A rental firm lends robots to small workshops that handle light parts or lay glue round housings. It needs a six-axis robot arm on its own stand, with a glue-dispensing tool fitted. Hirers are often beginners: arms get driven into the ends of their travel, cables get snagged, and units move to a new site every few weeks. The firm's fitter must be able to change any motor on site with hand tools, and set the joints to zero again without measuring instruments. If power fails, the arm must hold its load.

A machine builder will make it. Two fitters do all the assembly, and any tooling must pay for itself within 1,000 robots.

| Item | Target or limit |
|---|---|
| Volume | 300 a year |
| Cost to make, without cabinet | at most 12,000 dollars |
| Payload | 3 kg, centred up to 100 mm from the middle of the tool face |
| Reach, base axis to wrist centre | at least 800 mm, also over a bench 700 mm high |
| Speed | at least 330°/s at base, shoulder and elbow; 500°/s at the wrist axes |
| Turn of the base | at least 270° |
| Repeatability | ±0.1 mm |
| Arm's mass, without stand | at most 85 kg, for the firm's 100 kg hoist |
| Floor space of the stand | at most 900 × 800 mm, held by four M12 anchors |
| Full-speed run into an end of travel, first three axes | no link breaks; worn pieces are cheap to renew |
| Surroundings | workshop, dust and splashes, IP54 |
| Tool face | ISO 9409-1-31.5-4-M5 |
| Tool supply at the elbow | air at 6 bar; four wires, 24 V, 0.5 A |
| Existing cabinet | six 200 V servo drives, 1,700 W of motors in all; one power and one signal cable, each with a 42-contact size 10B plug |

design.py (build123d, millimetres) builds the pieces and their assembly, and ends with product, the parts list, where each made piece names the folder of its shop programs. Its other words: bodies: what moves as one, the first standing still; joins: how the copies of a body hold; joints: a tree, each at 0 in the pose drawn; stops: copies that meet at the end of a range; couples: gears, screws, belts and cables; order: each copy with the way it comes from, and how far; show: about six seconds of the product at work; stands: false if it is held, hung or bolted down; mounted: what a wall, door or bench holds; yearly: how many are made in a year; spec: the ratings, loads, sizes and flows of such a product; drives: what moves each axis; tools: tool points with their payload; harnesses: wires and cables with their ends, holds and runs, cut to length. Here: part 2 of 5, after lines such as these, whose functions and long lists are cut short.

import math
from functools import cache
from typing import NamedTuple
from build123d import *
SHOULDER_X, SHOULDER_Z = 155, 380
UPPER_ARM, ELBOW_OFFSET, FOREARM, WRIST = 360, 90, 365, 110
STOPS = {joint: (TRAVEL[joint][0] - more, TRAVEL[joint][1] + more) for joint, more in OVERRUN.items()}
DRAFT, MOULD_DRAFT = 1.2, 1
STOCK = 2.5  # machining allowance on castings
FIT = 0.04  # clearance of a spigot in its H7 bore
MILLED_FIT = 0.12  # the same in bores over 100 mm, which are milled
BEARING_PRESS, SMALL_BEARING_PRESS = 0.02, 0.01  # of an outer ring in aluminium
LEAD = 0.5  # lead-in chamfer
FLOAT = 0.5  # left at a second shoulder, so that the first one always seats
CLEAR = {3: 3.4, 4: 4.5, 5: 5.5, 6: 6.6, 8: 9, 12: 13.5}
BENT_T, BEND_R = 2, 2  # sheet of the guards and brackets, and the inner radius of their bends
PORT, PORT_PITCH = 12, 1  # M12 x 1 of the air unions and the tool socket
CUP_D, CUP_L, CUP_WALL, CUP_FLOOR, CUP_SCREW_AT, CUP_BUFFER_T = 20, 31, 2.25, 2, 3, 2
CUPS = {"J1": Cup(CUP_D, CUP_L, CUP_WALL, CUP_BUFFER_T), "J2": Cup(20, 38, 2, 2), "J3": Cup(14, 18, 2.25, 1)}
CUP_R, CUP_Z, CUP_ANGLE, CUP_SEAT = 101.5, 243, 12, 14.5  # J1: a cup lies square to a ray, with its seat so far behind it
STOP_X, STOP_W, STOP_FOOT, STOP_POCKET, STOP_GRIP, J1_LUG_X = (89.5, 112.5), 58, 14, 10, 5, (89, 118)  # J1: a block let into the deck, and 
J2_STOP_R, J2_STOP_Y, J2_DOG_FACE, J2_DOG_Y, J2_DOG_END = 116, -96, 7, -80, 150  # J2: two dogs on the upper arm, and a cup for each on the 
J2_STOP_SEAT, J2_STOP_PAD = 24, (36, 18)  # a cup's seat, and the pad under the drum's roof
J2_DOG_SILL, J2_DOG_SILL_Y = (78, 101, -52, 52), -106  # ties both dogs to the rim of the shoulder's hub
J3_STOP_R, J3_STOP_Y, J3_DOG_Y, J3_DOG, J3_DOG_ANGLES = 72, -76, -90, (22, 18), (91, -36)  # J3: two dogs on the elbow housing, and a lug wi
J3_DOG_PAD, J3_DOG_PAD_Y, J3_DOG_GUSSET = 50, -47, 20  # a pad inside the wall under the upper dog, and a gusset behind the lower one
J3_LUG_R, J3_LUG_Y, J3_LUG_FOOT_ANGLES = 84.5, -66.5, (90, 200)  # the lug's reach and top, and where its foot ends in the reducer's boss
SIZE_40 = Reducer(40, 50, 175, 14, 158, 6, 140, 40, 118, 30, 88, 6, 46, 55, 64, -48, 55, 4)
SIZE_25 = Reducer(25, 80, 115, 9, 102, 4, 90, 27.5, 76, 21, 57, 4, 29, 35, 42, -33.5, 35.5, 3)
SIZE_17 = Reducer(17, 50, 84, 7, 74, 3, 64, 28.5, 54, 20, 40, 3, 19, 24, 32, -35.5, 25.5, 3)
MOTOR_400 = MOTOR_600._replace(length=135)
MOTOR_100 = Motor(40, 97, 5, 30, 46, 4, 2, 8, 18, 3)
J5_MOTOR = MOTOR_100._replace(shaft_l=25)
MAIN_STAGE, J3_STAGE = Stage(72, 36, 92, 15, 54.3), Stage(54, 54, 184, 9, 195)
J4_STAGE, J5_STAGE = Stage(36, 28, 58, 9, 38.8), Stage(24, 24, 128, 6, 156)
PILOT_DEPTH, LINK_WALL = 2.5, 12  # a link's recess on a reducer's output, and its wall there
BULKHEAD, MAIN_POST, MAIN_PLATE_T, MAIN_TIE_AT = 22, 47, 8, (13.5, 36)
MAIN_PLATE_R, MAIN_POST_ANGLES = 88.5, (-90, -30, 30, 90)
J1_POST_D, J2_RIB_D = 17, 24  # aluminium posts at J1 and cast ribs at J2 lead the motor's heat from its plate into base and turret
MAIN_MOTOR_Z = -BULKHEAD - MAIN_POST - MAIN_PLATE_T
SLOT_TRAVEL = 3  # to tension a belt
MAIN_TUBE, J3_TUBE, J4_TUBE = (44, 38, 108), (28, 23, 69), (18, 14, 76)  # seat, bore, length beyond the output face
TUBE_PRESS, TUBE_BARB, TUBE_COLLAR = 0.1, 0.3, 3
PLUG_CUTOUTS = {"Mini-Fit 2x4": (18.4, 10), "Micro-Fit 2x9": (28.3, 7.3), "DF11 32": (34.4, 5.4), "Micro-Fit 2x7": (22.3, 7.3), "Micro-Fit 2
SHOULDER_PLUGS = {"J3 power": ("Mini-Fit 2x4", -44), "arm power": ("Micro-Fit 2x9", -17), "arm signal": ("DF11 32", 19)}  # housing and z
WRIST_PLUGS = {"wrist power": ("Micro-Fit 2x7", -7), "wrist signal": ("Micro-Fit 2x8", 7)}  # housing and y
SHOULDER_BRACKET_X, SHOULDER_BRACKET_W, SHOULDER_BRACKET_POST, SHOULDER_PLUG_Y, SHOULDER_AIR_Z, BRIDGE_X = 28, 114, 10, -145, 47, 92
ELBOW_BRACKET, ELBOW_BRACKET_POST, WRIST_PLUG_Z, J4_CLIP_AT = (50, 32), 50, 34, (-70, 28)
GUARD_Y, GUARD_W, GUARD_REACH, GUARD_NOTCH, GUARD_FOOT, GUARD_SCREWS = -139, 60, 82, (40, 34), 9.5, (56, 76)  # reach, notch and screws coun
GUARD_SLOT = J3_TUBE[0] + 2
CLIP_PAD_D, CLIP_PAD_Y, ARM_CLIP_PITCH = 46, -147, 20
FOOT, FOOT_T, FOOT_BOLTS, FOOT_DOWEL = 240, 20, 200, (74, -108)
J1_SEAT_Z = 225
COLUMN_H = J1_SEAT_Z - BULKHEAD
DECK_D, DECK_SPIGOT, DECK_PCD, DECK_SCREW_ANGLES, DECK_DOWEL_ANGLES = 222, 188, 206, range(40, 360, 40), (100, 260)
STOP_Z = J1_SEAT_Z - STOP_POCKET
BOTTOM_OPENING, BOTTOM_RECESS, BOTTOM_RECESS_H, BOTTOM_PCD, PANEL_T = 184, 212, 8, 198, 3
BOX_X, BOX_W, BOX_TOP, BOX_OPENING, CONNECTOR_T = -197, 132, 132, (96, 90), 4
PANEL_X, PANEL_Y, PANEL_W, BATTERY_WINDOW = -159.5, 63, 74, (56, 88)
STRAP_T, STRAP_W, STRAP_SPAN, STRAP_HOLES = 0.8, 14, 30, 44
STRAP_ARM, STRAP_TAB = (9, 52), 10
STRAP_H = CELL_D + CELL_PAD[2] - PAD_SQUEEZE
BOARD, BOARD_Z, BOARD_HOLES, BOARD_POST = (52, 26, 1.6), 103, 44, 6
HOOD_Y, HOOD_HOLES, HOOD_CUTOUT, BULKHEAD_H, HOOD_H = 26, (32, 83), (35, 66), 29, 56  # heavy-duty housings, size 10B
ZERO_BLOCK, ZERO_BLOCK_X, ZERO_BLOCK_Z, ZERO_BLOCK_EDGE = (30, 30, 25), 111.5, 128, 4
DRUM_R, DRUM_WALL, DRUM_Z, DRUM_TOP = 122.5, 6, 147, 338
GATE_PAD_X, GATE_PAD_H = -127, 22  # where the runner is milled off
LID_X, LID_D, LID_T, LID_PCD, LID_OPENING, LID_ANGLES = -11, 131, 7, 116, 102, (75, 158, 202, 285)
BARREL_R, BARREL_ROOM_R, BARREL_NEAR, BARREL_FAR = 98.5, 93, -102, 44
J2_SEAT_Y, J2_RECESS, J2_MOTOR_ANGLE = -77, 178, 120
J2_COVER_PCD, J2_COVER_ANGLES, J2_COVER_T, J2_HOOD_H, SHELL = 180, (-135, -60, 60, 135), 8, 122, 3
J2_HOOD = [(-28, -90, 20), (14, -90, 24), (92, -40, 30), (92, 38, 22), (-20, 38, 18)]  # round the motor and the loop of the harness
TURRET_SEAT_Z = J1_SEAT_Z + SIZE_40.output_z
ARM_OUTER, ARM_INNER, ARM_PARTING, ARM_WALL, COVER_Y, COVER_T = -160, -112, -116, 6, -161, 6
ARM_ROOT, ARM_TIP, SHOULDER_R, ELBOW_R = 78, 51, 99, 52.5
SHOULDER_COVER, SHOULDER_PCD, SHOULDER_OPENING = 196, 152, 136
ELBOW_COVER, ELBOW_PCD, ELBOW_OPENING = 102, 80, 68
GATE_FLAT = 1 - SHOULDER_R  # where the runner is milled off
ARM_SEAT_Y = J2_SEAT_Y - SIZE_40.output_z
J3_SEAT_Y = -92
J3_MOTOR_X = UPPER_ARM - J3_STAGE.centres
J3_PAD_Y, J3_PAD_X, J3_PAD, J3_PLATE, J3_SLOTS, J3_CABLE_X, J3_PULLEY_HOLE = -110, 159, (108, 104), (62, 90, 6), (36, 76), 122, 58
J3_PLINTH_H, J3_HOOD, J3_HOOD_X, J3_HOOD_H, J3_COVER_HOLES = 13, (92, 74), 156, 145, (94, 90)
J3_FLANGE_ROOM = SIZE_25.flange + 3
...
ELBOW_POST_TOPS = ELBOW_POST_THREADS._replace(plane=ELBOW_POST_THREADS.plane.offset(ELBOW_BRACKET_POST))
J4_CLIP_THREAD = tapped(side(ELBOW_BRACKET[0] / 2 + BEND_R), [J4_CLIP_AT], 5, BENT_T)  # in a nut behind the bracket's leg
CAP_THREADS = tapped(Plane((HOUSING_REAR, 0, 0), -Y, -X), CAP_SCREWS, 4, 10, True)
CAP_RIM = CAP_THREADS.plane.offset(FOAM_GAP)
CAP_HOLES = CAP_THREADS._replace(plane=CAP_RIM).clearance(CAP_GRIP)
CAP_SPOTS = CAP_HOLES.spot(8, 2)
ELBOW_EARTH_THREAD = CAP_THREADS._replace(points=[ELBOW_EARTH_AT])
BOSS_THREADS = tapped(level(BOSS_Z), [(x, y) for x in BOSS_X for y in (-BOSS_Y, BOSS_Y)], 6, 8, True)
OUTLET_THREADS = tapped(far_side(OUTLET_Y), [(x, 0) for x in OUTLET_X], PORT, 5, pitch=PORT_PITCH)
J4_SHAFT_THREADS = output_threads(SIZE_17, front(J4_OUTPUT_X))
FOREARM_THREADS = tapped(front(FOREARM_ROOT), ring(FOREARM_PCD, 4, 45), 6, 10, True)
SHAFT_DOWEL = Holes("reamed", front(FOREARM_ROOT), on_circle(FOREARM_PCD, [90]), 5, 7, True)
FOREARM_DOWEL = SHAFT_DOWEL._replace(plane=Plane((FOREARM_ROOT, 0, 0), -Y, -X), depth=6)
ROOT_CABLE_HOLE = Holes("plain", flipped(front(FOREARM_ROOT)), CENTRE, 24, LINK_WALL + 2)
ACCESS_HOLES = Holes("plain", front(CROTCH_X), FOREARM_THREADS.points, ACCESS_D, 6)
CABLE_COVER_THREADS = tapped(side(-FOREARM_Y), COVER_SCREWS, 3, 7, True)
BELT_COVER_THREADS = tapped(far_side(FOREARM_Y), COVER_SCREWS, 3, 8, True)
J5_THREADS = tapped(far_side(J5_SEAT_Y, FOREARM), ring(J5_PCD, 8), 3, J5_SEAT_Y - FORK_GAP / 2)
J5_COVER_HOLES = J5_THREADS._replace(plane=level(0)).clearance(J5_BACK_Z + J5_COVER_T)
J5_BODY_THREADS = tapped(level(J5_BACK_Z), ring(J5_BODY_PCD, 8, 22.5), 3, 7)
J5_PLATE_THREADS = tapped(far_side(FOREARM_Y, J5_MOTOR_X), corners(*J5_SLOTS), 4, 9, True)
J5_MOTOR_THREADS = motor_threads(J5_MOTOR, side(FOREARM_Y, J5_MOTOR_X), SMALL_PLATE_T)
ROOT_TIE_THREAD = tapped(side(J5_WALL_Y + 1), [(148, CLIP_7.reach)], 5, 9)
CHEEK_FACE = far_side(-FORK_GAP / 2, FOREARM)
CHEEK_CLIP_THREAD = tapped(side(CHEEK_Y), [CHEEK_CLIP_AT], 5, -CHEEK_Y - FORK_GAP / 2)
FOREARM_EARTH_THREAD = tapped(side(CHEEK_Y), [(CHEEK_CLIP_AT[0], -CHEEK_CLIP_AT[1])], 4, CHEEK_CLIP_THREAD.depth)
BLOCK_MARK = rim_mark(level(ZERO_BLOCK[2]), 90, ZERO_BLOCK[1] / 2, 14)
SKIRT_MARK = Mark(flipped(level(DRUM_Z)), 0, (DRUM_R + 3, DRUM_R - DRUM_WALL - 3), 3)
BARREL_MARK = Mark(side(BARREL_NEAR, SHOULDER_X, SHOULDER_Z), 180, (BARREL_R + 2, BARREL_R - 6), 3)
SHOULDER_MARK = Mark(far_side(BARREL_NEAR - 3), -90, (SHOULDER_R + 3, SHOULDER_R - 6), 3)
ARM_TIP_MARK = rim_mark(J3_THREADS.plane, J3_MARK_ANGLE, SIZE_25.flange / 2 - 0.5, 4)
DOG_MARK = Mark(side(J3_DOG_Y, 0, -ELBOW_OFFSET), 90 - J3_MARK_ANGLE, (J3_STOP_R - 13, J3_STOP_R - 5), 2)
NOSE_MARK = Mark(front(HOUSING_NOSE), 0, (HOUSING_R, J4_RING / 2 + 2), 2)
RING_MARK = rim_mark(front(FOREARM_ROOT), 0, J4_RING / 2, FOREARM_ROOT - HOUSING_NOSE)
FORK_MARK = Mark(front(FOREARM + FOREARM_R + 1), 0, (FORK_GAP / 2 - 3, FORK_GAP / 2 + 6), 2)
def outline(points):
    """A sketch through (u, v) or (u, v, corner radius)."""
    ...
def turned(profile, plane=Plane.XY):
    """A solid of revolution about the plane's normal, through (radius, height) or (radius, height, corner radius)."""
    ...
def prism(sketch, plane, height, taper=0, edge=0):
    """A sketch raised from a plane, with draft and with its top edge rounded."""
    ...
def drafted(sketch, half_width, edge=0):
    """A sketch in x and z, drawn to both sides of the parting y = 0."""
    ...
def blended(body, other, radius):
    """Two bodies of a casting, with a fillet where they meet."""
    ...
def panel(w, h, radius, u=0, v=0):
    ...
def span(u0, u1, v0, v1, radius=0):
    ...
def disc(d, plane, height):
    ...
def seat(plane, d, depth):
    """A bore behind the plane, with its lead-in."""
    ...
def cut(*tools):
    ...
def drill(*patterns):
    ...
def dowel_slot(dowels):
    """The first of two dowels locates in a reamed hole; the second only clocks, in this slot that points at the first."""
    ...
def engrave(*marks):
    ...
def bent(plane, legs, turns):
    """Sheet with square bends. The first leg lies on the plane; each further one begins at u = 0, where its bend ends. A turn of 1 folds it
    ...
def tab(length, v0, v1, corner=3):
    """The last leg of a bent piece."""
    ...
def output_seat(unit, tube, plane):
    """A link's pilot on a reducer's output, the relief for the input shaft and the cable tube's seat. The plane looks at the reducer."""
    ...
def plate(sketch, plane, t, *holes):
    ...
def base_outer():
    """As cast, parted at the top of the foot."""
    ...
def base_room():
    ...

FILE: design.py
def make_base():
    with BuildPart() as part:
        add(base_outer())
        cut(base_room())
        cut(disc(2 * FOOT, level(0), -5), disc(BOTTOM_RECESS, level(0), BOTTOM_RECESS_H))
        cut(disc(FOOT, level(COLUMN_H), 5), seat(level(COLUMN_H), DECK_SPIGOT, 20))
        cut(disc(2 * BOX_W, BOX_REAR, 8))
        cut(prism(panel(PANEL_W + 2, 2 * BOX_TOP, 0), PANEL_FACE, 4))
        cut(prism(span(-40, 40, -17, 17), ZERO_BLOCK_THREADS.plane, 6), prism(span(-30, 30, -30, 20, 10), EARTH_THREAD.plane, 4))
        cut(prism(dowel_slot(FOOT_DOWELS), FOOT_DOWELS.plane, -FOOT_DOWELS.depth))
        drill(FOOT_SPOTS, FOOT_HOLES, FOOT_DOWELS.first(), BOTTOM_THREADS, DECK_THREADS, COLUMN_DOWELS, BOX_THREADS, PANEL_THREADS)
        drill(AIR_THREAD.spot(20, 5), AIR_THREAD, USER_HOLE.spot(38, 5), USER_HOLE, USER_THREADS, ZERO_BLOCK_THREADS, EARTH_THREAD, INNER_EARTH_THREAD.spot(12, 2), INNER_EARTH_THREAD)
    return part.part


def make_bottom_cover():
    with BuildPart() as part:
        add(disc(BOTTOM_RECESS - 1, BOTTOM_THREADS.plane, PANEL_T))
        drill(BOTTOM_THREADS.clearance(PANEL_T))
    return part.part


def make_connector_plate():
    with BuildPart() as part:
        with BuildSketch(BOX_REAR):
            RectangleRounded(BOX_W - 5, BOX_TOP - FOOT_T - 1, 3)
            with Locations((-HOOD_Y, 0), (HOOD_Y, 0)):
                RectangleRounded(*HOOD_CUTOUT, 2, mode=Mode.SUBTRACT)
        extrude(amount=CONNECTOR_T)
        drill(BOX_THREADS.clearance(CONNECTOR_T), HOOD_THREADS)
    return part.part


def make_battery_panel():
    return plate(panel(PANEL_W, BOX_TOP - FOOT_T, 3), PANEL_FACE, PANEL_T, PANEL_THREADS.clearance(PANEL_T), STRAP_THREADS, BOARD_THREADS)


def make_battery_strap():
    """A hat over the two cells, with a tab at each of their ends. It squeezes its foam pad by a third."""
    t, leg, end, h = STRAP_T, STRAP_SPAN / 2, STRAP_HOLES / 2 + 4.5, STRAP_H
    half = [(leg, h, t), (leg, 0, 2 * t), (end, 0), (end, t), (leg + t, t, t), (leg + t, h + t, 2 * t)]
    arm, tip = STRAP_ARM[1] / 2, h - STRAP_TAB
    half_arm = [(arm, h, t), (arm, tip), (arm + t, tip), (arm + t, h + t, 2 * t)]
    with BuildPart() as part:
        for points, plane, width in ((half, side(0), STRAP_W), (half_arm, front(0), STRAP_ARM[0])):
            add(prism(outline(points + [(-p[0], *p[1:]) for p in reversed(points)]), plane.offset(-width / 2), width))
        drill(Holes("plain", level(t), STRAP_THREADS.points, CLEAR[3], t))
    return part.part


def make_battery_board():
    return plate(panel(*BOARD[:2], 2), level(0), BOARD[2], Holes("plain", level(BOARD[2]), BOARD_THREADS.points, 3.2, BOARD[2]))


def make_zero_block():
    with BuildPart() as part:
        add(prism(panel(*ZERO_BLOCK[:2], ZERO_BLOCK_EDGE + 1), level(0), ZERO_BLOCK[2], edge=ZERO_BLOCK_EDGE))
        drill(ZERO_BLOCK_HOLES, ZERO_BLOCK_SPOTS)
        engrave(BLOCK_MARK)
    return part.part


def stop_plan():
    """Its outer corners are cut back to clear the turret's skirt."""
    half = [(STOP_X[1], 12, 2), (STOP_X[1] - 5.5, STOP_W / 2, 2), (STOP_X[0], STOP_W / 2, 2)]
    return outline(half + [(u, -v, r) for u, v, r in reversed(half)])


def make_stop_block():
    """A foot in the deck's pocket, and on it a wedge between the two crush cups."""
    with BuildPart() as part:
        add(prism(stop_plan(), level(STOP_Z), CUP_Z + CUP_D / 2 - STOP_Z))
        for thread in CUP_THREADS:
            face = Plane(thread.plane.origin, Z, thread.plane.z_dir)
            cut(prism(span(STOP_Z + STOP_FOOT - CUP_Z, CUP_D, -CUP_D, CUP_D), face, CUP_L))
        drill(STOP_HOLES, STOP_SPOTS, *CUP_THREADS)
    return part.part


def crush_cup_profile(cup):
    r = cup.d / 2
    return [(0, 0), (r, 0), (r, cup.length), (r - cup.wall, cup.length), (r - cup.wall, CUP_FLOOR), (0, CUP_FLOOR)]


def crush_cup(cup, hole):
    with BuildPart() as part:
        add(turned(crush_cup_profile(cup)))
        drill(hole)
    return part.part


def make_crush_cup():
    return crush_cup(CUPS["J1"], CUP_HOLE)


def make_j2_crush_cup():
    return crush_cup(CUPS["J2"], CUP_CENTRE_HOLE)


def make_j3_crush_cup():
    return crush_cup(CUPS["J3"], CUP_CENTRE_HOLE)


def stop_pocket():
    """Its walls take the blow on the stop block. It runs out through the deck's rim."""
    half = STOP_W / 2 + FIT
    return span(STOP_X[0] - 2.5, STOP_X[1] + 4, -half, half, 4.5)


def j1_deck_profile():
    bore, rim, spigot = (SIZE_40.body + MILLED_FIT) / 2, DECK_D / 2, (DECK_SPIGOT - MILLED_FIT) / 2
    return [(bore, COLUMN_H), (spigot - 5, COLUMN_H), (spigot - 5, COLUMN_H - 4), (spigot - LEAD, COLUMN_H - 4), (spigot, COLUMN_H - 4 + LEAD), (spigot, COLUMN_H),
            (rim, COLUMN_H), (rim, J1_SEAT_Z - 1), (rim - 1, J1_SEAT_Z), (bore + LEAD, J1_SEAT_Z), (bore, J1_SEAT_Z - LEAD)]


def make_j1_deck():
    with BuildPart() as part:
        add(turned(j1_deck_profile()))
        cut(prism(stop_pocket(), level(STOP_Z), STOP_POCKET), prism(dowel_slot(DECK_DOWELS), DECK_DOWELS.plane, -DECK_DOWELS.depth))
        drill(J1_THREADS, DECK_THREADS.clearance(BULKHEAD), DECK_DOWELS.first(), STOP_THREADS)
    return part.part

def j1_post_profile():
    bore, r = CLEAR[MAIN_POST_THREADS.d] / 2, J1_POST_D / 2
    return [(bore, 0), (r - LEAD, 0), (r, LEAD), (r, MAIN_POST - LEAD), (r - LEAD, MAIN_POST), (bore, MAIN_POST)]


def make_j1_motor_post():
    return turned(j1_post_profile())


def make_main_motor_plate():
    """Carries the motor of J1 or J2 on four posts or ribs, spreads its heat to them, and slides to tension the belt."""
    posts = MAIN_POST_THREADS.points
    half = [(100, 34), (-10, 97), (-10, 48, 8), (-34, 18, 12)]
    with BuildPart() as part:
        with BuildSketch(level(MAIN_MOTOR_Z)):
            add(outline(half + [(p[0], -p[1], *p[2:]) for p in reversed(half)]))
            Circle(MAIN_PLATE_R, mode=Mode.INTERSECT)
        extrude(amount=MAIN_PLATE_T)
        with BuildSketch(level(MAIN_MOTOR_Z)):
            Circle(MAIN_TUBE[0] / 2 + 2)
            with Locations((MAIN_STAGE.centres, 0)):
                Circle(MOTOR_400.pilot / 2 + 0.1)
            with Locations(*posts):
                SlotCenterToCenter(SLOT_TRAVEL, CLEAR[6])
        extrude(amount=MAIN_PLATE_T, mode=Mode.SUBTRACT)
        drill(MAIN_MOTOR_THREADS, MAIN_TIE_THREAD)
    return part.part


def cable_tube_profile(tube, wall):
    """Lines a joint's bore. It is pressed into the link up to its collar, and its barb springs out behind the seat; both mouths are rounded; z = 0 is the output face."""
    press, bore, length, top = (tube[0] + TUBE_PRESS) / 2, tube[1] / 2, tube[2], wall + TUBE_COLLAR
    shank, barb, collar = (tube[0] / 2 + step for step in (-0.5, TUBE_BARB, 2.5))
    return [(bore, -length, shank - bore - 0.4), (shank, -length), (shank, 0.2), (barb, 1.9), (barb, 2.1), (press, 2.4), (press, wall),
            (collar, wall), (collar, top), (bore, top, TUBE_COLLAR)]


def make_main_cable_tube():
    return turned(cable_tube_profile(MAIN_TUBE, LINK_WALL))


def make_j3_cable_tube():
    return turned(cable_tube_profile(J3_TUBE, LINK_WALL))


def make_j4_cable_tube():
    return turned(cable_tube_profile(J4_TUBE, J4_FLOOR))


# ======== Turret
J2_AXIS = far_side(0, SHOULDER_X, SHOULDER_Z)


def j2_stop_boss():
    """Carries the crush cup under the barrel, level with the drum's inner floor."""
    face, r = J2_CUP_THREADS[1].plane, J2_STOP_SEAT / 2
    with BuildPart() as part:
        add(prism(outline([(50, r + 1), (-r, r - 0.4, r - 2), (-r, 0.4 - r, r - 2), (50, -r - 1)]), face.offset(-60), 70))
        add(prism(span(0, face.origin.X + STOCK + 2, DRUM_Z, DRUM_TOP), side(0), DRUM_R, DRAFT), mode=Mode.INTERSECT)
    return part.part


@cache
def turret_outer():
    """As cast, parted at y = 0."""
    far, low = BARREL_FAR + STOCK, DRUM_Z - STOCK
    drum = turned([(0, low - 6), (DRUM_R, low), (DRUM_R, DRUM_TOP - 4, 7), (0, DRUM_TOP + 1)])
    barrel = turned([(0, BARREL_NEAR), (BARREL_R - 2, BARREL_NEAR, 2), (BARREL_R, 0), (BARREL_R - 1, far), (0, far)], J2_AXIS)
    with BuildPart() as part:
        add(blended(drum, barrel, 5))
        cut(turned([(0, far), (BARREL_R + 1, far), (BARREL_R + 3, DRUM_R + 5), (0, DRUM_R + 5)], J2_AXIS))
        add(turned([(0, DRUM_TOP - 6), (LID_D / 2, DRUM_TOP - 6), (LID_D / 2, DRUM_TOP + 2), (0, DRUM_TOP + 5)], level(0, LID_X)))
        add(drafted(span(GATE_PAD_X - STOCK, -110, DRUM_Z - 1, DRUM_Z + GATE_PAD_H, 2), 17))
        add(j2_stop_boss())
    return part.part


@cache
def turret_room():
    inner, roof, deck = DRUM_R - DRUM_WALL, DRUM_TOP - 10, TURRET_SEAT_Z + 2
    boss, pad, hole = TURRET_SEAT_Z - PILOT_DEPTH - STOCK, TURRET_SEAT_Z + LINK_WALL + 2, MAIN_TUBE[0] / 2 - 3
    rear, bore = J2_SEAT_Y + BULKHEAD + 2, SIZE_40.body / 2 - STOCK
    with BuildPart() as barrel:  # the flange's recess is cast full, so that the risers feed the bulkhead through it
        add(turned([(0, BARREL_NEAR), (bore, BARREL_NEAR), (bore, rear),
                    (BARREL_ROOM_R - 1, rear, 4), (BARREL_ROOM_R, -10), (BARREL_ROOM_R, BARREL_FAR + STOCK), (0, BARREL_FAR + STOCK)], J2_AXIS))
        with BuildSketch(J2_COVER_FACE.offset(5)):  # ribs that take the motor cover's screws
            with Locations(*on_circle(J2_COVER_PCD + 6, J2_COVER_ANGLES)):
                Circle(9)
        extrude(amount=rear - BARREL_FAR - 5, mode=Mode.SUBTRACT)
        ribs, pitch = J2_RIB_THREADS.plane, SIZE_40.flange_pcd / 2
        for angle in MAIN_POST_ANGLES:  # ribs that carry the motor's plate
            root = Plane(ribs.offset(-MAIN_POST).location * Rot(0, 0, angle) * Pos(pitch, 0, 0))
            cut(disc(J2_RIB_D, root, MAIN_POST + STOCK), prism(span(0, BARREL_R - pitch, -6, 6), root, MAIN_POST - 4))
        add(disc(SIZE_40.body + 4, J2_AXIS.offset(rear), MAIN_POST + STOCK))
    with BuildPart() as part:
        add(turned([(0, DRUM_Z - 10), (inner, DRUM_Z - 10), (inner, deck, 5), (72, deck, 4), (66, boss), (hole, boss), (hole, pad), (53, pad), (60, deck + 8),
                    (inner, deck + 8, 5), (inner, roof, 4), (LID_OPENING / 2, roof), (LID_OPENING / 2, DRUM_TOP + 6), (0, DRUM_TOP + 6)]))
        cut(turned([(0, -DRUM_R), (BARREL_R + 1, -DRUM_R), (BARREL_R + 1, 28), (BARREL_R + 8, 40), (BARREL_R + 8, DRUM_R), (0, DRUM_R)], J2_AXIS))
        add(barrel.part)
        add(prism(span(56, 108, 284, roof - 1, 6), side(35), 45))  # cable window from drum to barrel
        flank = [polar(x, CUPS["J1"].height() - CUP_SEAT, STOPS["J1"][1] + CUP_ANGLE) for x in J1_LUG_X]
        low = CUP_Z - CUP_D / 2
        cut(prism(outline(flank + [(u, -v) for u, v in reversed(flank)]), level(low), deck + 1 - low))  # the lug of the J1 stop
        cut(disc(J2_STOP_PAD[0], J2_CUP_THREADS[0].plane, -J2_STOP_PAD[1]))  # under the upper cup of J2
    return part.part


def make_turret():
    with BuildPart() as part:
        add(turret_outer())
        cut(turret_room())
        cut(disc(3 * DRUM_R, level(DRUM_Z), -12), disc(150, level(TURRET_SEAT_Z - PILOT_DEPTH), -5))
        output_seat(SIZE_40, MAIN_TUBE, flipped(level(TURRET_SEAT_Z)))
        cut(disc(LID_D + 2, LID_THREADS.plane, 7))
        cut(disc(J2_RECESS, J2_THREADS.plane, 26), seat(J2_THREADS.plane, SIZE_40.body + MILLED_FIT, BULKHEAD + 3))
        cut(disc(2 * BARREL_R + 1, J2_COVER_FACE, 4), disc(80, front(GATE_PAD_X, 0, DRUM_Z), -5))
        drill(*TURRET_SPOTS, TURRET_HOLES, TURRET_TIE_THREAD, LID_THREADS, J2_THREADS, J2_RIB_SPOTS, J2_RIB_THREADS, J2_COVER_THREADS, *J2_CUP_SPOTS, *J2_CUP_THREADS)
        engrave(SKIRT_MARK, BARREL_MARK)
    return part.part


def round_cover_profile(d, t, edge, opening):
    """A dished lid with a rounded rim; z = 0 is its seat."""
    return [(0, 2), (opening / 2 - 2, 2), (opening / 2, 0), (d / 2, 0), (d / 2, t, edge), (0, t)]


def round_cover_holes(threads, t):
    """Counterbores that sink the screws' heads."""
    holes = Holes("plain", level(t - 2.5), threads.points, CLEAR[threads.d], t - 2.5)
    return holes, holes.spot(8, 2.5)


def round_cover(d, t, edge, opening, threads):
    with BuildPart() as part:
        add(turned(round_cover_profile(d, t, edge, opening)))
        drill(*round_cover_holes(threads, t))
    return part.part


TURRET_LID = (LID_D, LID_T, 3, LID_OPENING - 16, LID_THREADS)
SHOULDER_LID = (SHOULDER_COVER, COVER_T, 5, SHOULDER_OPENING, SHOULDER_THREADS)
ELBOW_LID = (ELBOW_COVER, COVER_T, 4, ELBOW_OPENING, ELBOW_THREADS)


def make_turret_lid():
    return round_cover(*TURRET_LID)


def make_shoulder_cover():
    return round_cover(*SHOULDER_LID)


def make_elbow_cover():
    return round_cover(*ELBOW_LID)


def j2_hood(wall):
    with BuildSketch() as plan:
        add(outline(J2_HOOD))
        if wall:
            offset(amount=-wall)
    return prism(plan.face(), level(0), J2_HOOD_H - wall, MOULD_DRAFT, 8 - wall)


def moulded_holes(holes):
    """Formed by drafted pins of the core."""
    pin = Solid.make_cone(holes.d / 2 + holes.depth * math.tan(math.radians(MOULD_DRAFT)), holes.d / 2, holes.depth)
    cut(*[place * pin for place in holes.places(-holes.depth)])


def moulded_cover(outer, hood, plinth, holes):
    """Hollows a cover's hood and plinth, but for a boss round each screw."""
    seats = holes.from_behind()
    with BuildPart() as part:
        add(outer)
        cut(hood, plinth)
        add([place * turned([(0, 0), (5, 0), (5.3, 1 - holes.depth), (0, 1 - holes.depth)]) for place in seats.places()])
        moulded_holes(holes)
    return part.part


@cache
def j2_motor_cover_outer():
    with BuildPart() as part:
        add(turned([(0, 0), (BARREL_R - 0.5, 0), (BARREL_R - 0.7, J2_COVER_T), (0, J2_COVER_T)]))
        add(j2_hood(0))
    return part.part


def make_j2_motor_cover():
    rim, h = BARREL_R - 1 - SHELL, J2_COVER_T - SHELL
    plinth = turned([(0, 0), (rim, 0), (rim - 0.2, h), (0, h)])
    return moulded_cover(j2_motor_cover_outer(), j2_hood(SHELL), plinth, J2_COVER_THREADS._replace(plane=level(0)).clearance(J2_COVER_T))


# ======== Upper arm
J3_AXIS = far_side(0, UPPER_ARM)


def arm_plan(wall=0):
    return outline([(0, wall - ARM_ROOT), (UPPER_ARM, wall - ARM_TIP), (UPPER_ARM, ARM_TIP - wall), (0, ARM_ROOT - wall)])


def j2_dog_plan(hand):
    """Its face lies flat on a buffer at the stop; its ribs run round the corner of the motor's pad."""
    face = [polar(J2_STOP_R + step, J2_DOG_FACE, 90 + STOPS["J2"][0]) for step in (-14, 16)]
    x, z = J3_PAD_X - J3_PAD[0] / 2 - 3, J3_PAD[1] / 2 + 3
    ribs = [(J2_DOG_END, z + 10, 3), (J2_DOG_END, z, 3), (x, z, 11), (x, z - 21), (x - 6, z - 21)]
    return outline([(p[0], hand * p[1], *p[2:]) for p in face + ribs])


def j3_lug_plan(foot=False):
    """As cast, with stock on both faces. Its foot spreads to the reducer's boss, below the dogs' path."""
    aside, root = CUPS["J3"].height() - STOCK, SIZE_25.flange / 2 - 7
    a, b = on_circle(2 * root, J3_LUG_FOOT_ANGLES) if foot else [polar(root, hand * aside, angle) for hand, angle in J3_RAYS]
    return outline([a, *[(*polar(J3_LUG_R, hand * aside, angle), 3) for hand, angle in J3_RAYS], b])


def j3_cup_room(thread):
    """The stock on a cup's seat, down to the reducer's face."""
    return prism(span(J3_SEAT_Y - J3_STOP_Y, J3_LUG_Y + 1 - J3_STOP_Y, -25, 25), thread.plane, 5)


def j3_pad_plan():
    return panel(J3_PAD[0] + 4, J3_PAD[1] + 4, 10.5)


J3_LUG_TOP = far_side(J3_LUG_Y, UPPER_ARM)


@cache
def upper_arm_outer():
    """As cast, parted near its inner face."""
    top, boss, flange = COVER_Y - STOCK, ARM_SEAT_Y + PILOT_DEPTH + STOCK, SIZE_25.flange / 2
    with BuildPart() as part:
        add(prism(arm_plan(), side(ARM_PARTING), ARM_PARTING - ARM_OUTER, DRAFT, 6))
        add(prism(arm_plan(), far_side(ARM_PARTING), ARM_INNER - ARM_PARTING, DRAFT, 3))
        add(turned([(0, top), (SHOULDER_R - 1, top), (SHOULDER_R, ARM_PARTING), (SHOULDER_R - 0.3, BARREL_NEAR - 3, 2), (70, BARREL_NEAR - 3), (67, boss), (0, boss)], far_side(0)))
        add(turned([(0, top), (ELBOW_R - 1, top), (ELBOW_R, ARM_PARTING, 3), (flange, ARM_PARTING), (flange - 0.6, J3_SEAT_Y + STOCK), (0, J3_SEAT_Y + STOCK)], J3_AXIS))
        add(prism(panel(*J3_PAD, 8), far_side(ARM_INNER, J3_PAD_X), J3_PAD_Y + 2 - ARM_INNER, DRAFT))
        add([prism(j2_dog_plan(hand), far_side(ARM_PARTING), J2_DOG_Y - ARM_PARTING, DRAFT) for hand in (1, -1)])
        add(prism(span(*J2_DOG_SILL), far_side(ARM_PARTING), J2_DOG_SILL_Y - ARM_PARTING, DRAFT))
        for plan, y in ((j3_lug_plan(), J3_LUG_Y), (j3_lug_plan(foot=True), J3_SEAT_Y - 1)):
            add(prism(-plan.mirror(Plane.XZ), far_side(ARM_PARTING, UPPER_ARM), y - ARM_PARTING, DRAFT))
    return part.part


@cache
def upper_arm_room():
    floor, top, pad = ARM_INNER - ARM_WALL, COVER_Y - STOCK, ARM_SEAT_Y - LINK_WALL - STOCK
    hole, bore, boss = MAIN_TUBE[0] / 2 - 3, SIZE_25.body / 2 - STOCK, ARM_SEAT_Y + PILOT_DEPTH + STOCK
    shoulder_rim, elbow_rim = COVER_Y + SHOULDER_THREADS.depth, COVER_Y + ELBOW_THREADS.depth
    with BuildPart() as part:
        add(prism(arm_plan(ARM_WALL), side(floor), floor - ARM_OUTER - 5))
        fillet(part.edges().sort_by(SortBy.LENGTH)[-4:], 3)
        cut(disc(SHOULDER_PCD + 20, side(shoulder_rim), 10), disc(ELBOW_PCD + 14, side(elbow_rim, UPPER_ARM), 10), disc(SHOULDER_OPENING + 4, side(floor), 10))
        cut(disc(CLIP_PAD_D, side(CLIP_PAD_Y + 2, HAND_HOLE_X), 12))
        add(turned([(0, top), (SHOULDER_OPENING / 2, top), (SHOULDER_OPENING / 2, shoulder_rim), (SHOULDER_R - 7, shoulder_rim, 4), (SHOULDER_R - 7, floor + 5, 4),
                    (70, floor + 5, 3), (64, pad), (hole, pad), (hole, boss), (0, boss)], far_side(0)))
        add(turned([(0, top), (ELBOW_OPENING / 2, top), (ELBOW_OPENING / 2, elbow_rim), (ELBOW_R - 6, elbow_rim, 3), (ELBOW_R - 6, floor - 3), (bore, floor - 1),
                    (bore, J3_SEAT_Y + STOCK), (0, J3_SEAT_Y + STOCK)], J3_AXIS))
        add(disc(J3_PULLEY_HOLE, side(J3_PAD_Y + 2, J3_MOTOR_X), 12))
    return part.part


def make_upper_arm():
    with BuildPart() as part:
        add(upper_arm_outer())
        cut(upper_arm_room())
        cut(disc(3 * UPPER_ARM, side(COVER_Y), 5), disc(SHOULDER_OPENING - 2, SHOULDER_TIE_THREAD.plane, 5), disc(150, far_side(ARM_SEAT_Y + PILOT_DEPTH), 5))
        cut(disc(100, front(GATE_FLAT, ARM_PARTING), -2))
        output_seat(SIZE_40, MAIN_TUBE, far_side(ARM_SEAT_Y))
        cut(disc(J3_FLANGE_ROOM, J3_THREADS.plane, 30), seat(J3_THREADS.plane, SIZE_25.body, 30), prism(j3_pad_plan(), J3_COVER_THREADS.plane, 3))
        cut(seat(HAND_HOLE, HAND_HOLE_D, ARM_WALL + 1), disc(CLIP_PAD_D + 2, far_side(CLIP_PAD_Y, HAND_HOLE_X), 3), seat(J3_CABLE_HOLE.plane, J3_CABLE_HOLE.d, J3_CABLE_HOLE.depth))
        cut(*[j3_cup_room(thread) for thread in J3_CUP_THREADS])
        drill(ARM_THREADS.clearance(LINK_WALL), SHOULDER_THREADS, ELBOW_THREADS, J3_THREADS, J3_PLATE_THREADS, J3_COVER_THREADS, *J3_CUP_THREADS)
        drill(SHOULDER_TIE_THREAD, SHOULDER_POST_THREADS, ARM_CLIP_THREADS, GUARD_HOLES)
        engrave(SHOULDER_MARK, ARM_TIP_MARK)
    return part.part


def guard_sheet(slot):
    """A roof between one half of the J3 belt and the harness, with a web and a foot. It is notched where the harness dips to its clips, and slotted for a cable tube."""
    half, (notch, bar) = GUARD_W / 2, GUARD_NOTCH
    with BuildSketch() as roof:
        add(outline([(half - BEND_R, -GUARD_REACH), (half - BEND_R, half, 8), (-half, half, 8), (-half, -GUARD_REACH, 3)]))
        add(span(-notch / 2, notch / 2, -2 * GUARD_REACH, -bar, 12), mode=Mode.SUBTRACT)
        if slot:
            add(span(-slot / 2, slot / 2, -slot / 2, GUARD_W, slot / 2 - 1), mode=Mode.SUBTRACT)
    ends, web = (-GUARD_REACH, -GUARD_REACH / 2), ARM_INNER - ARM_WALL - GUARD_Y - 2 * BEND_R - BENT_T
    return Plane((0, GUARD_Y, 0), -Z, -Y), [roof.face(), span(0, web, *ends), tab(GUARD_FOOT, *ends)], (-1, 1)


def belt_guard(slot):
    with BuildPart() as part:
        add(bent(*guard_sheet(slot)))
        drill(GUARD_THREADS)
    return part.part


def make_upper_belt_guard():
    return belt_guard(GUARD_SLOT)


def make_lower_belt_guard():
    return belt_guard(0)


def shoulder_bracket_sheet():
    """Its wall holds the plug pairs and the air union; its tongue has a closed bridge for a cable tie."""
    plane = Plane((SHOULDER_BRACKET_X + BENT_T + BEND_R, SHOULDER_POST_TOPS.plane.origin.Y, 0), -X, -Y)
    x, half, row = plane.origin.X, SHOULDER_BRACKET_W / 2, plane.origin.Y - BENT_T - BEND_R - SHOULDER_PLUG_Y
    edge = [(0, half), (-6, half, 3), (x - BRIDGE_X - 8, 12, 4)]
    with BuildSketch() as tongue:
        add(outline(edge + [(p[0], -p[1], *p[2:]) for p in reversed(edge)]))
        with Locations(*[(x - u, -v) for u, v in SHOULDER_POST_TOPS.points]):
            Circle(CLEAR[SHOULDER_POST_TOPS.d] / 2, mode=Mode.SUBTRACT)
        with Locations(*[(x - BRIDGE_X, v) for v in (-6.5, 6.5)]):
            SlotOverall(7, 3, mode=Mode.SUBTRACT)
    with BuildSketch() as wall:
        add(tab(2 * row, -half, half))
        for housing, z in SHOULDER_PLUGS.values():
            add(panel(*PLUG_CUTOUTS[housing][::-1], 0, row, -z), mode=Mode.SUBTRACT)
        with Locations((row, -SHOULDER_AIR_Z)):
            Circle(PORT / 2 + 0.2, mode=Mode.SUBTRACT)
    return plane, [tongue.face(), wall.face()], (1,)


def make_shoulder_plug_bracket():
    return bent(*shoulder_bracket_sheet())


def j3_cover_boxes(wall):
    """The hood and the plinth."""
    hood = prism(panel(J3_HOOD[0] - 2 * wall, J3_HOOD[1] - 2 * wall, 20 - wall), far_side(J3_PAD_Y, J3_HOOD_X), J3_HOOD_H - wall, MOULD_DRAFT, 8 - wall)
    return hood, prism(panel(J3_PAD[0] - 2 * wall, J3_PAD[1] - 2 * wall, 8 - wall), J3_COVER_THREADS.plane, J3_PLINTH_H - wall, MOULD_DRAFT, 0 if wall else 2)


@cache
def j3_motor_cover_outer():
    with BuildPart() as part:
        add(j3_cover_boxes(0))
    return part.part


def make_j3_motor_cover():
    return moulded_cover(j3_motor_cover_outer(), *j3_cover_boxes(SHELL), J3_COVER_THREADS.clearance(J3_PLINTH_H))


def slotted_plate(size, t, slots, motor, threads):
    with BuildPart() as part:
        with BuildSketch(slots.plane):
            RectangleRounded(*size, 6)
            Circle(motor.pilot / 2 + 0.1, mode=Mode.SUBTRACT)
            with Locations(*slots.points):
                SlotCenterToCenter(SLOT_TRAVEL, CLEAR[slots.d], mode=Mode.SUBTRACT)
        extrude(amount=t)
        drill(threads)
    return part.part


def make_j3_motor_plate():
    return slotted_plate(J3_PLATE[:2], J3_PLATE[2], J3_PLATE_THREADS, MOTOR_400, J3_MOTOR_THREADS)


# ======== Elbow
HUB_AXIS = far_side(0, 0, -ELBOW_OFFSET)


def j3_dog(hand, angle):
    """Drawn from the parting, it has its size where it meets the buffer."""
    (length, t), grow = J3_DOG, -2 * J3_STOP_Y * math.tan(math.radians(DRAFT))
    parting, place = side(0, 0, -ELBOW_OFFSET), Rot(0, 0, angle) * Pos(J3_STOP_R, -hand * t / 2)
    root, flank = HOUSING_HUB_R - J3_STOP_R - 10, hand * (t / 2 - 1)
    web = outline([(root, flank), (0, flank), (length / 2 - 2, -flank), (root - J3_DOG_GUSSET / 2, -flank - hand * J3_DOG_GUSSET)])
    return prism(place * panel(length + grow, t + grow, 6), parting, -J3_DOG_Y, DRAFT, 2), prism(place * web, parting, -HOUSING_SEAT_Y, DRAFT)


def block_blend():
    """The section of the fillet between the barrel and one side of the block."""
    y = BLOCK_Y + BLOCK_BLEND
    z = -math.sqrt((HOUSING_R + BLOCK_BLEND) ** 2 - y ** 2)
    with BuildSketch() as section:
        add(outline([(0, 0), (0, z), (y, z)]))
        with Locations((y, z)):
            Circle(BLOCK_BLEND + 0.02, mode=Mode.SUBTRACT)
    return section.face()

@cache
def elbow_housing_outer():
    """As cast, parted at y = 0."""
    rear, nose, near, far = HOUSING_REAR - STOCK, HOUSING_NOSE + STOCK, HOUSING_SEAT_Y - PILOT_DEPTH - STOCK, HOUSING_FAR + HUB_STOCK
    end, waist = BOSS_Y + BOSS_R, BOSS_R + 0.7
    roof = outline([(-2 * end, BOSS_Z + 1), (0, BOSS_Z + 3), (2 * end, BOSS_Z + 1), (0, BOSS_Z + 20)])
    bar = outline([(waist, 0), (BOSS_R, end, 7.5), (-BOSS_R, end, 7.5), (-waist, 0), (-BOSS_R, -end, 7.5), (BOSS_R, -end, 7.5)])
    with BuildPart() as part:
        add(turned([(0, rear - 4), (HOUSING_R, rear), (HOUSING_R, HOUSING_NOSE - 9, 14), (HOUSING_R - 9, nose), (0, nose + 3)], front(0)))
        add(drafted(outline([(rear - 1, -5), (rear - 1, -ELBOW_OFFSET), (0, -ELBOW_OFFSET), (20, BLOCK_Z), (BLOCK_X, BLOCK_Z), (BLOCK_X, -5)]), BLOCK_Y, 3))
        add(turned([(0, near), (HOUSING_HUB_R - 1.6, near), (HOUSING_HUB_R, 0), (HOUSING_HUB_R - 1.3, far), (0, far)], HUB_AXIS))
        for x in BOSS_X:  # each pair of bosses is joined by a low bar so that it leaves the sand
            add(prism(bar, level(50, x), BOSS_Z + 4 - 50))
        cut(prism(roof, front(rear), nose - rear))
        blend = prism(block_blend(), front(rear + 1), BLOCK_X - 5 - rear)
        (upper, _), lower = (j3_dog(hand, angle) for hand, angle in zip((1, -1), J3_DOG_ANGLES))
        for body in (blend, blend.mirror(Plane.XZ), upper, *lower):
            add(body)
    return part.part


def cap_section(row, wall):
    """The crown and the lobe of the rear cap at one of its rows."""
    _, centre, radius, half, bottom, corner = row
    with BuildSketch() as crown:
        with Locations((0, centre)):
            Circle(radius - wall)
    y, top, low = half - wall, 14 - wall, bottom + wall
    return crown.face(), outline([(y, top, 14 - wall), (-y, top, 14 - wall), (-y, low, corner - wall), (y, low, corner - wall)])


@cache
def elbow_housing_room():
    inner, rear, wall = HOUSING_R - HOUSING_WALL, HOUSING_REAR + HOUSING_WALL, J4_POST_X - 2
    bore, recess, nose = SIZE_17.body / 2 - STOCK, J4_RECESS / 2 - STOCK, HOUSING_NOSE + 6
    floor, near, far, hole = HOUSING_SEAT_Y + LINK_WALL + 2, HOUSING_SEAT_Y - PILOT_DEPTH - STOCK, HOUSING_FAR + HUB_STOCK, J3_TUBE[0] / 2 - 3
    rim, hub = HOUSING_FAR - FAR_COVER_THREADS.depth, HOUSING_HUB_R - 7
    with BuildPart() as part:
        add(prism(outline([(rear + 0.5, -10), (rear + 0.5, -84), (0, -84), (20, BLOCK_Z + 7), (wall - 0.5, BLOCK_Z + 7, 4), (wall - 0.5, -10)]), side(BLOCK_Y - HOUSING_WALL), 2 * (BLOCK_Y - HOUSING_WALL)))
        cut(disc(2 * hub - 2, far_side(rim, 0, -ELBOW_OFFSET), 5))
        add(turned([(0, rear), (inner, rear, 4), (inner, wall, 4), (bore, wall), (bore, J4_SEAT_X + STOCK), (recess, J4_SEAT_X + STOCK, 3), (recess, nose), (0, nose)], front(0)))
        add(turned([(0, near), (hole, near), (hole, floor), (hub, floor, 4), (hub, rim, 3), (ELBOW_OPENING / 2, rim), (ELBOW_OPENING / 2, far), (0, far)], HUB_AXIS))
        for face in cap_section(CAP_ROWS[0], 5):
            add(prism(face, front(HOUSING_REAR - 7), 16))
        cut(*[disc(REAR_BOSS_D, Plane(place), -REAR_BOSS_L - 7) for place in CAP_THREADS.places(7) + ELBOW_EARTH_THREAD.places(7)])
        x, z = polar(J3_STOP_R, -J3_DOG[1] / 2, J3_DOG_ANGLES[0])
        cut(prism(panel(J3_DOG_PAD, J3_DOG_PAD - 8, 15), side(J3_DOG_PAD_Y, x, z - ELBOW_OFFSET), HOUSING_R + J3_DOG_PAD_Y, -10))
    return part.part


def make_elbow_housing():
    with BuildPart() as part:
        add(elbow_housing_outer())
        cut(elbow_housing_room())
        cut(disc(400, front(HOUSING_REAR), -10), disc(130, front(HOUSING_NOSE), 8))
        cut(seat(front(HOUSING_NOSE), J4_BEARING[1] - BEARING_PRESS, J4_BEARING[2]), disc(J4_RECESS, front(J4_SEAT_X), 30), seat(front(J4_SEAT_X), SIZE_17.body, 15))
        cut(disc(110, side(HOUSING_SEAT_Y - PILOT_DEPTH, 0, -ELBOW_OFFSET), 5), disc(110, FAR_COVER_THREADS.plane, 5))
        output_seat(SIZE_25, J3_TUBE, flipped(HOUSING_THREADS.plane))
        cut(disc(400, level(BOSS_Z), 5), prism(panel(400, 2 * (BOSS_Y - BOSS_R), 0), level(HOUSING_R + 0.5), 8))
        drill(*HOUSING_SPOTS, HOUSING_HOLES, FAR_COVER_THREADS, J4_THREADS, J4_POST_THREADS.spot(10, 3), J4_POST_THREADS, BOSS_THREADS, OUTLET_THREADS.spot(20, 3), OUTLET_THREADS)
        drill(CAP_THREADS, ELBOW_EARTH_THREAD)
        engrave(DOG_MARK, NOSE_MARK)
    return part.part


@cache
def elbow_cap_body(wall):
    """The cap's outside, or with a wall its inside."""
    (x0, *_), (x1, *_) = CAP_ROWS
    planes = front(x0), front(x1 + 1.5 * wall)
    halves = [[plane * face for plane, face in zip(planes, faces)] for faces in zip(*[cap_section(row, wall) for row in CAP_ROWS])]
    with BuildPart() as part:
        for sections in halves:
            with BuildPart() as half:
                loft(sections, ruled=True)
                fillet(half.faces().sort_by(Axis.X)[0].edges(), 1.5 if wall else 4)
        r, length = CAP_FLUTE_R + wall, HOUSING_REAR - CAP_END
        foot = -CAP_GRIP - 2 * STOCK if wall else CAP_SPOTS.depth
        flute = prism(span(-r, 30, -r, r, r - 0.3), flipped(level(length)), length - foot, DRAFT)
        cut(*[place * Rot(0, 0, angle) * flute for place, angle in zip(CAP_HOLES.places(), CAP_FLUTE_ANGLES)])
    return part.part


def make_elbow_cap():
    with BuildPart() as part:
        add(elbow_cap_body(0))
        cut(elbow_cap_body(CAP_WALL), disc(200, CAP_RIM, -5))
        drill(CAP_HOLES, CAP_SPOTS)
    return part.part


def make_j4_motor_plate():
    face = Plane((J4_MOTOR_X, 0, 0), Z, X)
    plan = [(48, -17, 7), (48, 17, 7), (-3, 42, 7), (-37, 39, 7), (-60, 21, 6), (-60, -21, 6), (-37, -39, 7), (-3, -42, 7)]
    with BuildPart() as part:
        add(prism(outline(plan), face, SMALL_PLATE_T))
        with BuildSketch(face):
            Circle(J4_TUBE[0] / 2 + 2)
            with Locations((-J4_STAGE.centres, 0)):
                Circle(MOTOR_100.pilot / 2 + 0.1)
            with Locations(*J4_POST_THREADS.points):
                SlotCenterToCenter(SLOT_TRAVEL, CLEAR[5])
        extrude(amount=SMALL_PLATE_T, mode=Mode.SUBTRACT)
        drill(J4_MOTOR_THREADS, ELBOW_TIE_THREADS, ELBOW_POST_THREADS)
    return part.part


def elbow_bracket_sheet():
    """Its wall holds the wrist's two plug pairs, and its leg the clip behind J4."""
    plane = Plane((ELBOW_POST_TOPS.plane.origin.X, 0, WRIST_PLUG_Z), Y, -X)
    (w, h), (u, v) = ELBOW_BRACKET, (plane.origin.X - BENT_T - BEND_R - J4_CLIP_AT[0], WRIST_PLUG_Z - J4_CLIP_AT[1])
    with BuildSketch() as wall:
        add(outline([(w / 2, h / 2), (-w / 2, h / 2, 3), (-w / 2, -h / 2, 6), (w / 2 - 8, -h / 2, 3), (w / 2, -h / 4)]))
        for housing, y in WRIST_PLUGS.values():
            add(panel(*PLUG_CUTOUTS[housing][::-1], 0, y), mode=Mode.SUBTRACT)
        with Locations(*[(y, WRIST_PLUG_Z - z) for z, y in ELBOW_POST_TOPS.points]):
            Circle(CLEAR[ELBOW_POST_TOPS.d] / 2, mode=Mode.SUBTRACT)
    with BuildSketch() as leg:
        add(tab(u + 8, -h / 4, h / 2))
        with Locations((u, v)):
            Circle(CLEAR[J4_CLIP_THREAD.d] / 2, mode=Mode.SUBTRACT)
    return plane, [wall.face(), leg.face()], (1,)


def make_elbow_plug_bracket():
    return bent(*elbow_bracket_sheet())


def j4_shaft_profile():
    """From the pilot on the reducer, over the bearing's journal and the bright ring, to the spigot in the forearm."""
    x, journal, pilot, spigot = J4_OUTPUT_X, J4_BEARING[0] / 2, (SIZE_17.output + FIT) / 2, (J4_SPIGOT - FIT) / 2
    rear, tip, relief, hole = x - PILOT_DEPTH, FOREARM_ROOT + PILOT_DEPTH, SIZE_17.shaft / 2 + 1.5, J4_TUBE[0] / 2
    return [(hole, x + 2), (relief, x + 2), (relief, x), (pilot, x), (pilot, rear + LEAD), (pilot + LEAD, rear), (journal - 1, rear), (journal, rear + 1),
            (journal, HOUSING_NOSE + FLOAT), (journal + 2.5, HOUSING_NOSE + FLOAT), (journal + 2.5, HOUSING_NOSE + 1.5), (J4_RING / 2, HOUSING_NOSE + 1.5), (J4_RING / 2, FOREARM_ROOT - 1),
            (J4_RING / 2 - 1, FOREARM_ROOT), (spigot, FOREARM_ROOT), (spigot, tip - LEAD), (spigot - LEAD, tip), (24, tip), (24, x + J4_FLOOR), (hole + LEAD, x + J4_FLOOR), (hole, x + J4_FLOOR - LEAD)]


def make_j4_shaft():
    with BuildPart() as part:
        add(turned(j4_shaft_profile(), front(0)))
        drill(J4_SHAFT_THREADS.clearance(J4_FLOOR), FOREARM_THREADS, SHAFT_DOWEL)
        engrave(RING_MARK)
    return part.part


# ======== Forearm
def forearm_plan(root, radius, corner=0):
    with BuildSketch() as plan:
        add(span(root, FOREARM, -radius, radius))
        with Locations((FOREARM, 0)):
            Circle(radius)
        if corner:
            fillet(plan.vertices().sort_by(Axis.X)[:2], corner)
    return plan.face()


@cache
def forearm_pocket():
    """The opening of each side, round the lugs of the cover's screws. Those next to J5 have a long flank, along which the cable loop glides."""
    wall = FOREARM_R - FOREARM_WALL
    with BuildSketch() as plan:
        add(forearm_plan(FOREARM_ROOT + LINK_WALL + 2, wall, 6))
        for x, z in COVER_LUGS:
            way = math.copysign(1, z)
            flank, tip, radius = (40, 8, 40) if x > LOOP_X else (12, 9, 5)
            add(outline([(x - flank, way * (wall + 2)), (x, way * (wall - tip), radius), (x + flank, way * (wall + 2))]), mode=Mode.SUBTRACT)
        fillet([v for v in plan.vertices() if abs(abs(v.Y) - wall) < 0.01 and CROTCH_X - 30 < v.X < FOREARM - 10], 6)
    return plan.face()


def pocket_between(x0, x1):
    """A length of that opening, with room for a cutter in its corners."""
    with BuildSketch() as plan:
        add(forearm_pocket())
        add(span(x0, x1, -FOREARM_R, FOREARM_R), mode=Mode.INTERSECT)
        fillet([v for v in plan.vertices() if round(v.X, 2) in (x0, x1)], 6)
    return plan.face()


@cache
def forearm_outer():
    """As cast, parted at y = 0; the core forms the fork's gap."""
    return drafted(forearm_plan(FOREARM_ROOT - STOCK - 1, FOREARM_R + 1), FOREARM_Y + STOCK)


@cache
def forearm_room():
    face, wall = FOREARM_Y + STOCK, FOREARM_R - FOREARM_WALL
    with BuildPart() as part:
        add(prism(span(CROTCH_X, FOREARM + 60, -FORK_GAP / 2, FORK_GAP / 2, 5), level(-FOREARM_R - 3), 2 * FOREARM_R + 6))
        for y in (-FORK_GAP / 2, FORK_GAP / 2):  # stock on the cheeks
            cut(prism(span(FORK_FACE_X, FOREARM + 60, y - STOCK, y + STOCK, 2), level(-FOREARM_R - 3), 2 * FOREARM_R + 6))
        add(prism(forearm_pocket(), side(CHEEK_Y - 2), face + CHEEK_Y - 2))
        add(prism(forearm_pocket(), side(face), face - J5_SEAT_Y - 2))
        cut(prism(panel(J5_PLATE[0] - 4, 2 * FOREARM_R, 0), side(face, J5_MOTOR_X), face - J5_SEAT_Y - 2))  # two pads for the motor's plate
        bay = [(FOREARM_ROOT + LINK_WALL + 2, wall, 6), (CROTCH_X - 19, wall, 4), (CROTCH_X - 6, wall - 9, 4)]
        add(prism(outline(bay + [(u, -v, r) for u, v, r in reversed(bay)]), side(J5_WALL_Y), J5_WALL_Y - CHEEK_Y + 2))
        add(prism(span(J5_MOTOR_X - 33, J5_MOTOR_X + 24, -22.5, 22.5, 4), side(face), 25))  # the motor passes here
        add(disc(J5_BODY - 2 * STOCK, far_side(0, FOREARM), face))
        add(disc(CHEEK_BORE - 2 * STOCK, side(0, FOREARM), face))
    return part.part


def make_forearm():
    root = flipped(front(FOREARM_ROOT))
    with BuildPart() as part:
        add(forearm_outer())
        cut(forearm_room())
        cut(disc(200, root, 6), seat(root, J4_SPIGOT, PILOT_DEPTH + LEAD), disc(3 * FOREARM, side(-FOREARM_Y), 5), disc(3 * FOREARM, far_side(FOREARM_Y), 5))
        cut(disc(J5_FLANGE + 1, J5_THREADS.plane, 5), seat(J5_THREADS.plane, J5_BODY, J5_SEAT_Y - FORK_GAP / 2))
        cut(prism(pocket_between(J5_MOTOR_X, 2 * FOREARM), side(CHEEK_Y), 3), disc(CHEEK_BORE, side(0, FOREARM), FOREARM_Y))
        cut(disc(J5_BEARING[1] - BEARING_PRESS, CHEEK_FACE, -J5_BEARING[2]), disc(J5_BEARING[1] + LEAD, CHEEK_FACE, -LEAD))  # the step leads the bearing in
        cut(prism(span(FORK_FACE_X - 5, FOREARM + 60, -FORK_GAP / 2, FORK_GAP / 2), level(-FOREARM_R - 3), 2 * FOREARM_R + 6))
        with BuildSketch(side(30, FOREARM_ROOT + LINK_WALL + 8)):  # seat of the root screws' heads
            SlotCenterToCenter(57, 16, rotation=90)
        extrude(amount=30 + FOREARM_Y, mode=Mode.SUBTRACT)
        drill(FOREARM_THREADS.clearance(LINK_WALL), FOREARM_DOWEL, ROOT_CABLE_HOLE, ACCESS_HOLES._replace(depth=9), CABLE_COVER_THREADS, BELT_COVER_THREADS)
        drill(J5_THREADS, J5_PLATE_THREADS, ROOT_TIE_THREAD.spot(10, 2), ROOT_TIE_THREAD, CHEEK_CLIP_THREAD, FOREARM_EARTH_THREAD)
        engrave(FORK_MARK)
    return part.part


def forearm_cover(threads, t, draft=0):
    with BuildPart() as part:
        add(prism(forearm_plan(FOREARM_ROOT, FOREARM_R), threads.plane, t, draft))
        top = part.faces().sort_by(Axis(threads.plane.origin, threads.plane.z_dir))[-1]
        fillet(top.edges().sort_by(Axis.X)[1:], COVER_EDGE)
    return part.part


def make_cable_cover():
    """Flat inside over the cable loop, so that its turns can't cross."""
    depth = CABLE_COVER_T - COVER_SKIN
    with BuildPart() as part:
        add(forearm_cover(CABLE_COVER_THREADS, CABLE_COVER_T))
        cut(prism(pocket_between(0, LOOP_X), CABLE_COVER_THREADS.plane, depth), disc(COIL_D + 2, side(-FOREARM_Y, FOREARM), depth))
        drill(CABLE_COVER_THREADS.clearance(CABLE_COVER_T, "sunk"))
    return part.part


def belt_hood(wall):
    """High over the motor's shaft; it steps down toward the wrist, where it passes the turret when the elbow is folded."""
    with BuildPart() as part:
        for end, height in ((CROTCH_X, BELT_HOOD_H), (FOREARM, BELT_HOOD_LOW)):
            with BuildSketch(mode=Mode.PRIVATE) as plan:
                SlotCenterToCenter(end - J5_MOTOR_X, BELT_HOOD_W - 2 * wall)
            add(prism(plan.face(), far_side(FOREARM_Y, (J5_MOTOR_X + end) / 2), height - wall, MOULD_DRAFT, BELT_HOOD_EDGE - wall))
    return part.part


@cache
def belt_cover_outer():
    with BuildPart() as part:
        add(forearm_cover(BELT_COVER_THREADS, BELT_COVER_T, MOULD_DRAFT))
        add(belt_hood(0))
    return part.part


def make_belt_cover():
    """A plinth over the input cover and the motor's plate, with a boss round each screw, and a hood over the belt."""
    holes = BELT_COVER_THREADS.clearance(BELT_COVER_T)
    boss = turned([(0, 0), (3.6, 0), (3.8, holes.depth - 2), (0, holes.depth - 2)])
    with BuildPart() as part:
        add(belt_cover_outer())
        cut(belt_hood(SHELL), prism(forearm_plan(FOREARM_ROOT + SHELL, FOREARM_R - SHELL), BELT_COVER_THREADS.plane, BELT_COVER_T - SHELL, MOULD_DRAFT, 1))
        add([place * boss for place in BELT_COVER_THREADS.places()])
        moulded_holes(holes)
    return part.part


def make_j5_motor_plate():
    return slotted_plate(J5_PLATE, SMALL_PLATE_T, J5_PLATE_THREADS, J5_MOTOR, J5_MOTOR_THREADS)


def j5_input_cover_profile():
    """Its skirt centres on the reducer and stands on the cheek, at z = 0; its hub holds the input shaft's bearing and lip seal."""
    rim, pilot, relief, hub = J5_FLANGE / 2, (J5_BODY + FIT) / 2, cup_radius(17) + 0.4, J5_COVER_HUB / 2
    bearing, seal, top, end = J5_INPUT_BEARING[1] / 2, J5_INPUT_SEAL[1] / 2, J5_BACK_Z + J5_COVER_T, J5_SEAL_Z + J5_INPUT_SEAL[2]
    shoulder = J5_BEARING_Z + J5_INPUT_BEARING[2]
    return [(pilot + LEAD, 0), (pilot, LEAD), (pilot, J5_BACK_Z), (relief, J5_BACK_Z), (relief, J5_BEARING_Z), (bearing + 0.3, J5_BEARING_Z), (bearing - SMALL_BEARING_PRESS / 2, J5_BEARING_Z + 0.3),
            (bearing - SMALL_BEARING_PRESS / 2, shoulder), (seal, shoulder), (seal, end - 0.3), (seal + 0.3, end), (hub - LEAD, end), (hub, end - LEAD), (hub, top), (rim, top), (rim, 0)]


def make_j5_input_cover():
    with BuildPart() as part:
        add(turned(j5_input_cover_profile()))
        drill(J5_COVER_HOLES, J5_BODY_THREADS.clearance(J5_COVER_T))
    return part.part
